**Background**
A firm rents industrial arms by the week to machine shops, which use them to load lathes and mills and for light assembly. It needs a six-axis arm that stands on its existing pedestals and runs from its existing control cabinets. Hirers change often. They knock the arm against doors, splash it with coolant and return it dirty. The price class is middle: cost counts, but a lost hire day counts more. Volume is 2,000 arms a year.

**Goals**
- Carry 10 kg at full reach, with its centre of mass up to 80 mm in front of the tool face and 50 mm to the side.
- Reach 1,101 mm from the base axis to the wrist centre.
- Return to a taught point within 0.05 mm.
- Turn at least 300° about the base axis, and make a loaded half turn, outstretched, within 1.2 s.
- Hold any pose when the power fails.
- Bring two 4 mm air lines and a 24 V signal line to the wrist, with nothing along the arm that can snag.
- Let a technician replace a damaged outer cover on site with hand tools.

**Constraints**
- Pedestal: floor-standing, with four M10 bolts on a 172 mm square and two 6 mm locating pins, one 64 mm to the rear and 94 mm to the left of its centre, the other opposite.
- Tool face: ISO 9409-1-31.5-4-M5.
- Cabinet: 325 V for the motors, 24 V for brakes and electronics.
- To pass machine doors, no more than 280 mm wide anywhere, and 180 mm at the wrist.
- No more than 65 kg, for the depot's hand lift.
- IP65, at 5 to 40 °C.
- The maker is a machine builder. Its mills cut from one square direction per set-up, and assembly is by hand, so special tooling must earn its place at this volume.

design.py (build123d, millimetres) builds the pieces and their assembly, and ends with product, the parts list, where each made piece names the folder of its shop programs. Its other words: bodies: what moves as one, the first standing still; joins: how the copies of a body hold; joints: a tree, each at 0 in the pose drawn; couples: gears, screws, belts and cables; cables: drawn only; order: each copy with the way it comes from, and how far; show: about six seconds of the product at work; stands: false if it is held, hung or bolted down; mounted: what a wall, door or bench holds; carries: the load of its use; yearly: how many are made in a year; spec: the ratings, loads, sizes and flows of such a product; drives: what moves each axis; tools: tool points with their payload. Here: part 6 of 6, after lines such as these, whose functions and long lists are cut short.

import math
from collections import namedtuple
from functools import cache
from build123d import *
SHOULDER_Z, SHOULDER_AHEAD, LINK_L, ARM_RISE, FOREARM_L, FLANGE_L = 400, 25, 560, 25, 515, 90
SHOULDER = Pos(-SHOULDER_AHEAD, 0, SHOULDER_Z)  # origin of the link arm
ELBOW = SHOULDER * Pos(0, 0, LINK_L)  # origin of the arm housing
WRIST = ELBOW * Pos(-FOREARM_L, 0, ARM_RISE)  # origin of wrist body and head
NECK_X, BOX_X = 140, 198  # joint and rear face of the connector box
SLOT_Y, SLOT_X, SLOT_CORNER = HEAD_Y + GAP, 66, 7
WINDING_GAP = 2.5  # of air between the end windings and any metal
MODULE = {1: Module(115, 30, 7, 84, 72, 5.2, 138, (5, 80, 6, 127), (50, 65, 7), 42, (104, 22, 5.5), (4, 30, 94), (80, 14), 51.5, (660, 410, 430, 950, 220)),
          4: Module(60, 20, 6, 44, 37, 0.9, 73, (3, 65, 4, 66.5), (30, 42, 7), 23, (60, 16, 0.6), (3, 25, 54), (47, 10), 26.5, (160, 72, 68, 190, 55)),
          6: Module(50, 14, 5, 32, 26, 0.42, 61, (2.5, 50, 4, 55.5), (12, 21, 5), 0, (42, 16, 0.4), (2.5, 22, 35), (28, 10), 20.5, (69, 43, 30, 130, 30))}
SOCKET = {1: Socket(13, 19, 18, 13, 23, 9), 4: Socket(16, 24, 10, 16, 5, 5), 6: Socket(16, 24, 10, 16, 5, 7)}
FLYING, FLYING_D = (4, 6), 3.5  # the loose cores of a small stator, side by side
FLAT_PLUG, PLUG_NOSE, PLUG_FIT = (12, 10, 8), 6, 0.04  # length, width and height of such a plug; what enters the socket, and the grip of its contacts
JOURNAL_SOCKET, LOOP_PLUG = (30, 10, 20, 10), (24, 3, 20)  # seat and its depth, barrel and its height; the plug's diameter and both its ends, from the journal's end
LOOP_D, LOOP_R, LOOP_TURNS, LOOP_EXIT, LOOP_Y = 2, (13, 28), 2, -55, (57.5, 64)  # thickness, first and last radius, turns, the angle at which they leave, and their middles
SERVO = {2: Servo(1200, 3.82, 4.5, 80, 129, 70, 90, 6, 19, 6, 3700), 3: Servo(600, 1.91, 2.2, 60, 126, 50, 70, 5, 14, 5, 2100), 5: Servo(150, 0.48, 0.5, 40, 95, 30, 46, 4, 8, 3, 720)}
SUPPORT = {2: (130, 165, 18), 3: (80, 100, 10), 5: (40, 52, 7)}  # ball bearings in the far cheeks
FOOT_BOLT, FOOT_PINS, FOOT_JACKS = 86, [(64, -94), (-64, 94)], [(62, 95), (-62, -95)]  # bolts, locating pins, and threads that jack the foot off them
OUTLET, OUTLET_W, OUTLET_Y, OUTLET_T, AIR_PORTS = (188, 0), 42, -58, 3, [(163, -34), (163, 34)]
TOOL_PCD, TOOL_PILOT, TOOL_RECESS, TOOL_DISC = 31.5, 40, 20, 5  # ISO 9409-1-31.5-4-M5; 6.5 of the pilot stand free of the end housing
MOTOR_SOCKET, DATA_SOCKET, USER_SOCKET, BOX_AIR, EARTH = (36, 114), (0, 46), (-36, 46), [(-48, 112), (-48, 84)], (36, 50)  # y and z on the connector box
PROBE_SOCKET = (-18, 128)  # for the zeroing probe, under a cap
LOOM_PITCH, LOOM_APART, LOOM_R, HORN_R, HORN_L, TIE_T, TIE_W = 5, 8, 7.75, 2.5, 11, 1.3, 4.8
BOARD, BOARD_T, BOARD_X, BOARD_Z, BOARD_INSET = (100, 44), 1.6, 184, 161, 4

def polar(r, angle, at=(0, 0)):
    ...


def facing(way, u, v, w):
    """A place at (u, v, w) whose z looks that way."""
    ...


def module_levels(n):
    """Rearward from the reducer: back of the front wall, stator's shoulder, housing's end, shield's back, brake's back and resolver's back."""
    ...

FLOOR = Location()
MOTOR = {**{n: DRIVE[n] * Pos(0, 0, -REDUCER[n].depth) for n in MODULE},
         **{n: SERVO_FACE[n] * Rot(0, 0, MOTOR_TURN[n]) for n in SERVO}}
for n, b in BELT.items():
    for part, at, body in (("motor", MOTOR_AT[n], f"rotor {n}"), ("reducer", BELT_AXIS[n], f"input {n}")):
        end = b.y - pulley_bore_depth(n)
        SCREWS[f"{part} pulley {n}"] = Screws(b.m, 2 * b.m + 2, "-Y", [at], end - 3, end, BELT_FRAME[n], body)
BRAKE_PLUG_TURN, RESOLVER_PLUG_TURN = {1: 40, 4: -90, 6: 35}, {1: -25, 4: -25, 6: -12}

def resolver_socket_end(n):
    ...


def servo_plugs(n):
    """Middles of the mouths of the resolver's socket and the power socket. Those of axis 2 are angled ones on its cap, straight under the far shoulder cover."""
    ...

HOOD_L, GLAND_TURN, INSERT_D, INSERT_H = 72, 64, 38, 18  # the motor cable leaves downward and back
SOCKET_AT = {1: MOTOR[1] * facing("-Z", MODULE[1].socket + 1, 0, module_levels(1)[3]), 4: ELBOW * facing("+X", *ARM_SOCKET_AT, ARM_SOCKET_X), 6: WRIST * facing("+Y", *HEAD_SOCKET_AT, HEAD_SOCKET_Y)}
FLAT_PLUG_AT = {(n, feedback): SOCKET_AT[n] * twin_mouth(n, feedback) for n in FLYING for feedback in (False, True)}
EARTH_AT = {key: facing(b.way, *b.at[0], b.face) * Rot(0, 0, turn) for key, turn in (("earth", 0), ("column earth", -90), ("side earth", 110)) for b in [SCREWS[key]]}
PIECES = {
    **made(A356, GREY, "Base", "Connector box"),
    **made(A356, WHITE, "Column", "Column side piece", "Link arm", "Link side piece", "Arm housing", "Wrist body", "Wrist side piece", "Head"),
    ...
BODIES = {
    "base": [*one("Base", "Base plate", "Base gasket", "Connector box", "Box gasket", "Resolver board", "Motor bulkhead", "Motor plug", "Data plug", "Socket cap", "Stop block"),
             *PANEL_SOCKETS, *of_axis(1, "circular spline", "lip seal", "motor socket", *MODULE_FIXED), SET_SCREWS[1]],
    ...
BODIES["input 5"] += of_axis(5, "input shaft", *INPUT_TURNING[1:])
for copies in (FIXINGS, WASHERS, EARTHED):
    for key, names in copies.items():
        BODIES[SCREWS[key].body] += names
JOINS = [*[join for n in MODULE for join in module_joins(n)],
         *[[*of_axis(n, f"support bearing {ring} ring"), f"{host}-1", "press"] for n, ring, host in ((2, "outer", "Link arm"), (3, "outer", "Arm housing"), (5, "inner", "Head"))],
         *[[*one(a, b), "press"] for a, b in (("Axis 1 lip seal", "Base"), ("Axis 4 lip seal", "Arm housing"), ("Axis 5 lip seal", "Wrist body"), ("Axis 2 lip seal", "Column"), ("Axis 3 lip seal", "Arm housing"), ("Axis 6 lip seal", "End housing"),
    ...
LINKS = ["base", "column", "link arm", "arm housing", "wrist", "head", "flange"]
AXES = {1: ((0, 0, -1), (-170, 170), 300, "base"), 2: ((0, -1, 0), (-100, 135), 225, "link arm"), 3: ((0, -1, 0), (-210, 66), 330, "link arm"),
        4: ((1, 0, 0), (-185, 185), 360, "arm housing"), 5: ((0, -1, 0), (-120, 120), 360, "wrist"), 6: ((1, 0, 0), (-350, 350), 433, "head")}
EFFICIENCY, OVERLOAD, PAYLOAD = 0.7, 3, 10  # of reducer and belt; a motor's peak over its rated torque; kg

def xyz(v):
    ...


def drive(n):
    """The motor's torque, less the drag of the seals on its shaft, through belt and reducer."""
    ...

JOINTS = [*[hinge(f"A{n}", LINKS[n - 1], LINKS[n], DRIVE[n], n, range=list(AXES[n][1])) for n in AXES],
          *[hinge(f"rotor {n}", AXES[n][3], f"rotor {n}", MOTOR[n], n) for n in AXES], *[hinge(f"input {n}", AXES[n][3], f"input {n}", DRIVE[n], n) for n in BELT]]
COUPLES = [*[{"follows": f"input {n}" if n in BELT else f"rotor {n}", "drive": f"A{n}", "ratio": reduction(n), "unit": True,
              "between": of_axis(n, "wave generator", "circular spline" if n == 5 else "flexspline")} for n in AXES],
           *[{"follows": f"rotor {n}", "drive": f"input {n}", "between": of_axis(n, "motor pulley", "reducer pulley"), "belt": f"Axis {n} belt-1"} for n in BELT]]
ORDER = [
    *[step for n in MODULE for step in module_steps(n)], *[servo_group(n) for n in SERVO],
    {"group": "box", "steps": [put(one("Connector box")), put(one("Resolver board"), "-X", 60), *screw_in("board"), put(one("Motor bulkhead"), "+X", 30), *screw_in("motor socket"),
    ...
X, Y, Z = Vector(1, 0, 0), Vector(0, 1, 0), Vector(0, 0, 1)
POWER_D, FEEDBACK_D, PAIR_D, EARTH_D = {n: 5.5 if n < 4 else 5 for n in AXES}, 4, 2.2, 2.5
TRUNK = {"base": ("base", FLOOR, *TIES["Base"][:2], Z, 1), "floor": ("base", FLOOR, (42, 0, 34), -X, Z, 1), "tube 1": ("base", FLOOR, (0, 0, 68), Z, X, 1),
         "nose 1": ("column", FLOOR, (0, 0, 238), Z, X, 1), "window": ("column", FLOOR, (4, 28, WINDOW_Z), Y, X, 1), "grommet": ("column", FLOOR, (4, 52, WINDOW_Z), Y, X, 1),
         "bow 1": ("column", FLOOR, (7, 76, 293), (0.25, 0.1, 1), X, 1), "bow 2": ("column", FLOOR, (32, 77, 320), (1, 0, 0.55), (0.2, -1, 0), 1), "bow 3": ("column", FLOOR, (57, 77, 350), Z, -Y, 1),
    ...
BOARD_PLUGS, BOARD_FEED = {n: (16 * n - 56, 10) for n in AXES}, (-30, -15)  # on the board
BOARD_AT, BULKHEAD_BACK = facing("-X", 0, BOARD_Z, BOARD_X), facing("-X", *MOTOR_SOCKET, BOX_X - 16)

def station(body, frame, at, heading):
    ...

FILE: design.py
def strand(last, loom, slot, first="base"):
    """One lead along the trunk, between two stations. loom: -1 for the arm's, 1 for the wrist's; slot: its place round the loom's middle lead."""
    a, b = (0, 0) if slot is None else polar(LOOM_PITCH, 60 * slot)
    points, names = [], list(TRUNK)
    for name in names[names.index(first):names.index(last) + 1]:
        body, frame, at, heading, across, apart = TRUNK[name]
        if apart is None:
            at, heading, across, apart = (loom * at[0], *at[1:]), Vector(heading) + X * (loom - 1) * Vector(heading).X, across * loom, 0
        ahead = Vector(heading).normalized()
        up = ahead.cross(Vector(across)).normalized()
        points.append(station(body, frame, Vector(at) + up.cross(ahead) * (a + loom * apart * LOOM_APART) + up * b, ahead))
    return points


def plugged(n, feedback):
    """Where a lead of the harness enters a motor's socket or its resolver's."""
    if n in SERVO:
        return station(AXES[n][3], MOTOR[n], servo_plugs(n)[not feedback], -X if n == 2 else Y)
    if n in FLYING:
        return station(LINKS[{4: 3, 6: 4}[n]], FLAT_PLUG_AT[n, feedback], (0, 0, FLAT_PLUG[0]), -Z)
    if feedback:
        return station(AXES[n][3], MOTOR[n] * Rot(0, 0, RESOLVER_PLUG_TURN[n]), (MODULE[n].resolver[0] / 2 + 3, 0, module_levels(n)[5]), Z)
    return station(AXES[n][3], SOCKET_AT[n], (0, 0, SOCKET[n].long), -Z)


def jumpers(n):
    """The brake's pair runs to the motor's socket. The winding sensor's pair comes out beside that socket's pins, and runs to the resolver's."""
    m, (*_, shield, brake, end) = MODULE[n], module_levels(n)
    pins, brake_turn, resolver_turn = shield - SOCKET[n].long, BRAKE_PLUG_TURN[n], RESOLVER_PLUG_TURN[n]
    way = math.copysign(1, resolver_turn)

    def at(turn, place, heading):
        return station(AXES[n][3], MOTOR[n] * Rot(0, 0, turn), place, heading)

    return [cable(PAIR_D, "orange", at(brake_turn, (m.brake[0] / 2 + 2.5, 0, shield - 14), -Z), at(brake_turn / 2 + 4, (m.brake[0] / 2 + 3, 0, brake - 8), -Y), at(0, (m.socket + 1, 0.35 * SOCKET[n].wide, pins), Z)),
            cable(PAIR_D, "black", at(0, (m.socket + 1, -0.35 * SOCKET[n].wide, pins), -Z), at(resolver_turn, (m.resolver[0] / 2 + 3, -4 * way, end + 3), Y * way))]


def stator_lead(n):
    """From the end windings out through the shield."""
    _, _, end, shield, *_ = module_levels(n)
    return [station(AXES[n][3], MOTOR[n], (MODULE[n].socket, 0, z), -Z) for z in (end + 2 + WINDING_GAP, shield)]


def to_rear(y, z, k):
    """A lead of axis 4, over the harness to the back of its socket."""
    return [station("arm housing", ELBOW, (-50, y, z), (1, -0.15, 0.1)), station("arm housing", ELBOW, (6, 7, z - 8), (1, -0.1, -0.55)), station("arm housing", SOCKET_AT[4], (0, 6 * k, 0), Z)]


def to_journal(x, z):
    """Where a lead of axis 6 enters the socket in the head's journal."""
    return station("head", WRIST, (x, SLOT_Y + 1 + SUPPORT[5][2] - JOURNAL_SOCKET[1], z), Y)


def clock_spring(feedback):
    """From the loop plug outward round the tray, and on to the back of the twin socket."""
    (r0, r1), count, points = LOOP_R, 6 * LOOP_TURNS, []
    for k in range(count + 1):
        turn = LOOP_EXIT + 60 * (k - count)
        (x, z), (u, v) = polar(r0 + (r1 - r0) * k / count, turn), polar(1, turn + 90)
        points.append(station("wrist" if k else "head", WRIST, (x, LOOP_Y[feedback], z), (u, 0, v)))
    return [*points, station("wrist", FLAT_PLUG_AT[6, feedback], (0, 0, -SOCKET[6].thick), Z)]


# The way of each motor's power lead, and of its resolver's, between the box and the socket
BRANCHES = {
    1: ([station("base", FLOOR, (120, 26, 92), (-1, -0.1, -0.7)), station("base", FLOOR, (78, 16, 62), (-1, -0.4, 0))], [station("base", FLOOR, (120, -34, 92), (-1, 0, -0.9)), station("base", FLOOR, (62, -26, 50), (-1, 0.2, 0))]),
    2: tuple([*strand("bow 5", -1, slot), station("link arm", SHOULDER, (-8, y, -39), (-1, 0, 0.3)), station("link arm", SHOULDER, (-38, y, 0), Z)] for slot, y in ((2, 104), (3, 111))),
    3: ([*strand("link", -1, 0), station("link arm", SHOULDER, (-3, -16, 340), Z)], [*strand("link", -1, 1), station("link arm", SHOULDER, (-17, -16, 350), Z)]),
    4: tuple([*strand("elbow 3", -1, slot), *[station("arm housing", ELBOW, (x, 36, z), X) for x in (12, 39)]] for slot, z in ((4, 14), (5, 4))),
    5: (strand("wrist", 1, 2), strand("wrist", 1, 4)),
    6: (strand("cheek", 1, 3), strand("cheek", 1, 0)),
}


def cable(d, colour, *through):
    return {"d": d, "finish": f"{colour} rubber", "through": list(through)}


GLAND = facing("+X", *MOTOR_SOCKET, BOX_X) * Location((0, -4, HOOD_L - 26), (GLAND_TURN, 0, 0))
CABLES = [
    *[cable(POWER_D[n], "orange", station("base", BULKHEAD_BACK, (*polar(10, 60 * n), 0), Z), *BRANCHES[n][0], plugged(n, False)) for n in AXES],
    *[cable(FEEDBACK_D, "black", station("base", BOARD_AT, (*BOARD_PLUGS[n], BOARD_T), Z), *BRANCHES[n][1], plugged(n, True)) for n in AXES],
    *jumpers(1),
    # the stators' own leads: phases, earth and winding sensor; then those of brake and resolver of axes 4 and 6, and the loop of axis 5
    cable(POWER_D[1], "orange", *stator_lead(1)), cable(FLYING_D, "orange", *stator_lead(6), to_journal(10, 0)),
    cable(FLYING_D, "orange", *stator_lead(4), station("arm housing", MOTOR[4], (MODULE[4].socket + 1.5, 0, module_levels(4)[5]), -Z), *to_rear(20, 44, -1)),
    cable(FEEDBACK_D, "black", station("arm housing", MOTOR[4] * Rot(0, 0, RESOLVER_PLUG_TURN[4]), (MODULE[4].resolver[0] / 2 + 4, 0, resolver_socket_end(4)), -Z), *to_rear(16, 51, 0)),
    cable(PAIR_D, "orange", station("arm housing", MOTOR[4] * Rot(0, 0, BRAKE_PLUG_TURN[4]), (MODULE[4].brake[0] / 2 + 2.5, 0, module_levels(4)[3] - 14), -Z), *to_rear(5, 58, 1)),
    cable(PAIR_D, "orange", station("head", MOTOR[6] * Rot(0, 0, BRAKE_PLUG_TURN[6]), (MODULE[6].brake[0] / 2 + 5, 0, module_levels(6)[3] - 8), (0.3, -1, 0)), to_journal(2, -7)),
    cable(FEEDBACK_D, "black", station("head", MOTOR[6] * Rot(0, 0, RESOLVER_PLUG_TURN[6]), (MODULE[6].resolver[0] / 2 + 6, 0, module_levels(6)[4] - 7), (0.8, 0, 1)),
          station("head", WRIST, (13, 24, 5), (-1, 0.2, 0)), to_journal(2, 6)),
    cable(LOOP_D, "orange", *clock_spring(False)), cable(LOOP_D, "black", *clock_spring(True)),
    cable(4, "grey", station("base", facing("-X", *PROBE_SOCKET, BOX_X - 12), (0, 0, 0), Z), station("base", FLOOR, (170, -12, 105), -Z), station("base", FLOOR, (170, -4, 68), -Z),
          station("base", facing("-X", *DATA_SOCKET, BOX_X - 12), (0, -4, 0), -Z)),
    cable(4, "grey", station("base", facing("-X", *DATA_SOCKET, BOX_X - 12), (0, 0, 0), Z), station("base", FLOOR, (156, -22, 85), Z), station("base", FLOOR, (156, -30, 150), Z),
          station("base", BOARD_AT, (*BOARD_FEED, BOARD_T), -Z)),
    cable(EARTH_D, "green", station("base", BULKHEAD_BACK, (0, 18, 0), Z), station("base", FLOOR, (168, EARTH[0], 83), -Z), station("base", EARTH_AT["earth"], (0, -14, 1), (0, 1, -1))),
    cable(EARTH_D, "green", station("base", EARTH_AT["earth"], (0, -14, 1), (0, -1, 1)), station("base", FLOOR, (152, 16, 86), (-1, -0.8, 0)), *strand("nose 1", -1, None),
          station("column", FLOOR, (6, -10, 268), X), station("column", EARTH_AT["column earth"], (0, -14, 1), (0, 0.3, -1))),
    cable(EARTH_D, "green", station("column", EARTH_AT["column earth"], (0, -14, 1), (0, -0.3, 1)), *strand("bow 1", -1, None, "window"), station("column", EARTH_AT["side earth"], (0, -14, 1), (0, 1, -0.5))),
    cable(5, "grey", station("base", facing("-X", *USER_SOCKET, BOX_X - 12), (0, 0, 0), Z), station("base", FLOOR, (150, -14, 78), (-1, 0.5, 0.7)), *strand("wrist", 1, None), station("wrist", WRIST, (OUTLET[0], OUTLET_Y + 16, OUTLET[1]), -Y)),
    *[cable(4, "blue", station("base", facing("-X", *inlet, BOX_X - 17), (0, 0, 0), Z), *strand("wrist", 1, slot), station("wrist", WRIST, (outlet[0] + 12, -12, 0.85 * outlet[1]), (-1, -1, 0.012 * outlet[1])),
            station("wrist", WRIST, (outlet[0], OUTLET_Y + 20, outlet[1]), -Y)) for inlet, outlet, slot in zip(BOX_AIR, AIR_PORTS, (5, 1))],
    cable(15, "dark grey", station("base", GLAND, (0, 0, 62), Z), station("base", FLOOR, (332, 38, 17), X), station("base", FLOOR, (391, 40, 40), (1, 0, 0.8))),
    cable(8, "dark grey", station("base", facing("+X", *DATA_SOCKET, BOX_X), (0, 0, 96), Z), station("base", FLOOR, (340, 0, 4), -Z)),
]

TOOL_POINT = xyz((WRIST * Pos(-FLANGE_L, 0, 0)).position)
product = {
    "name": "Six-axis industrial arm, 10 kg, 1101 mm",
    "yearly": 2000,
    "pieces": PIECES, "bodies": BODIES, "joins": JOINS, "joints": JOINTS, "couples": COUPLES,
    "drives": [drive(n) for n in AXES],
    "tools": [{"on": "Tool flange-1", "at": TOOL_POINT, "payload_kg": PAYLOAD}],
    "cables": CABLES,
    "order": ORDER,
    "show": [{"move": {"A1": -70, "A2": 35, "A3": 10, "A5": 45}, "seconds": 1.3}, {"move": {"A2": -10, "A3": -25, "A5": 90, "A6": 120}, "seconds": 1},
             {"move": {"A1": 100, "A4": 90, "A5": -60, "A6": -180}, "seconds": 1.5}, {"move": {"A2": 45, "A3": -5, "A4": 0, "A5": 50}, "seconds": 1},
             {"move": {f"A{n}": 0 for n in AXES}, "seconds": 1.3}],
    "carries": [{"on": ["Tool flange-1"], "newtons": round(9.81 * PAYLOAD)}],
    "stands": False, "mounted": ["Base-1"],
    "spec": {"grams": 58000, "volts": 325, "ip": 65, "mates": [["Tool flange-1", f"PCD {TOOL_PCD}"], ["Base-1", f"holes {2 * FOOT_BOLT}"]]},
}
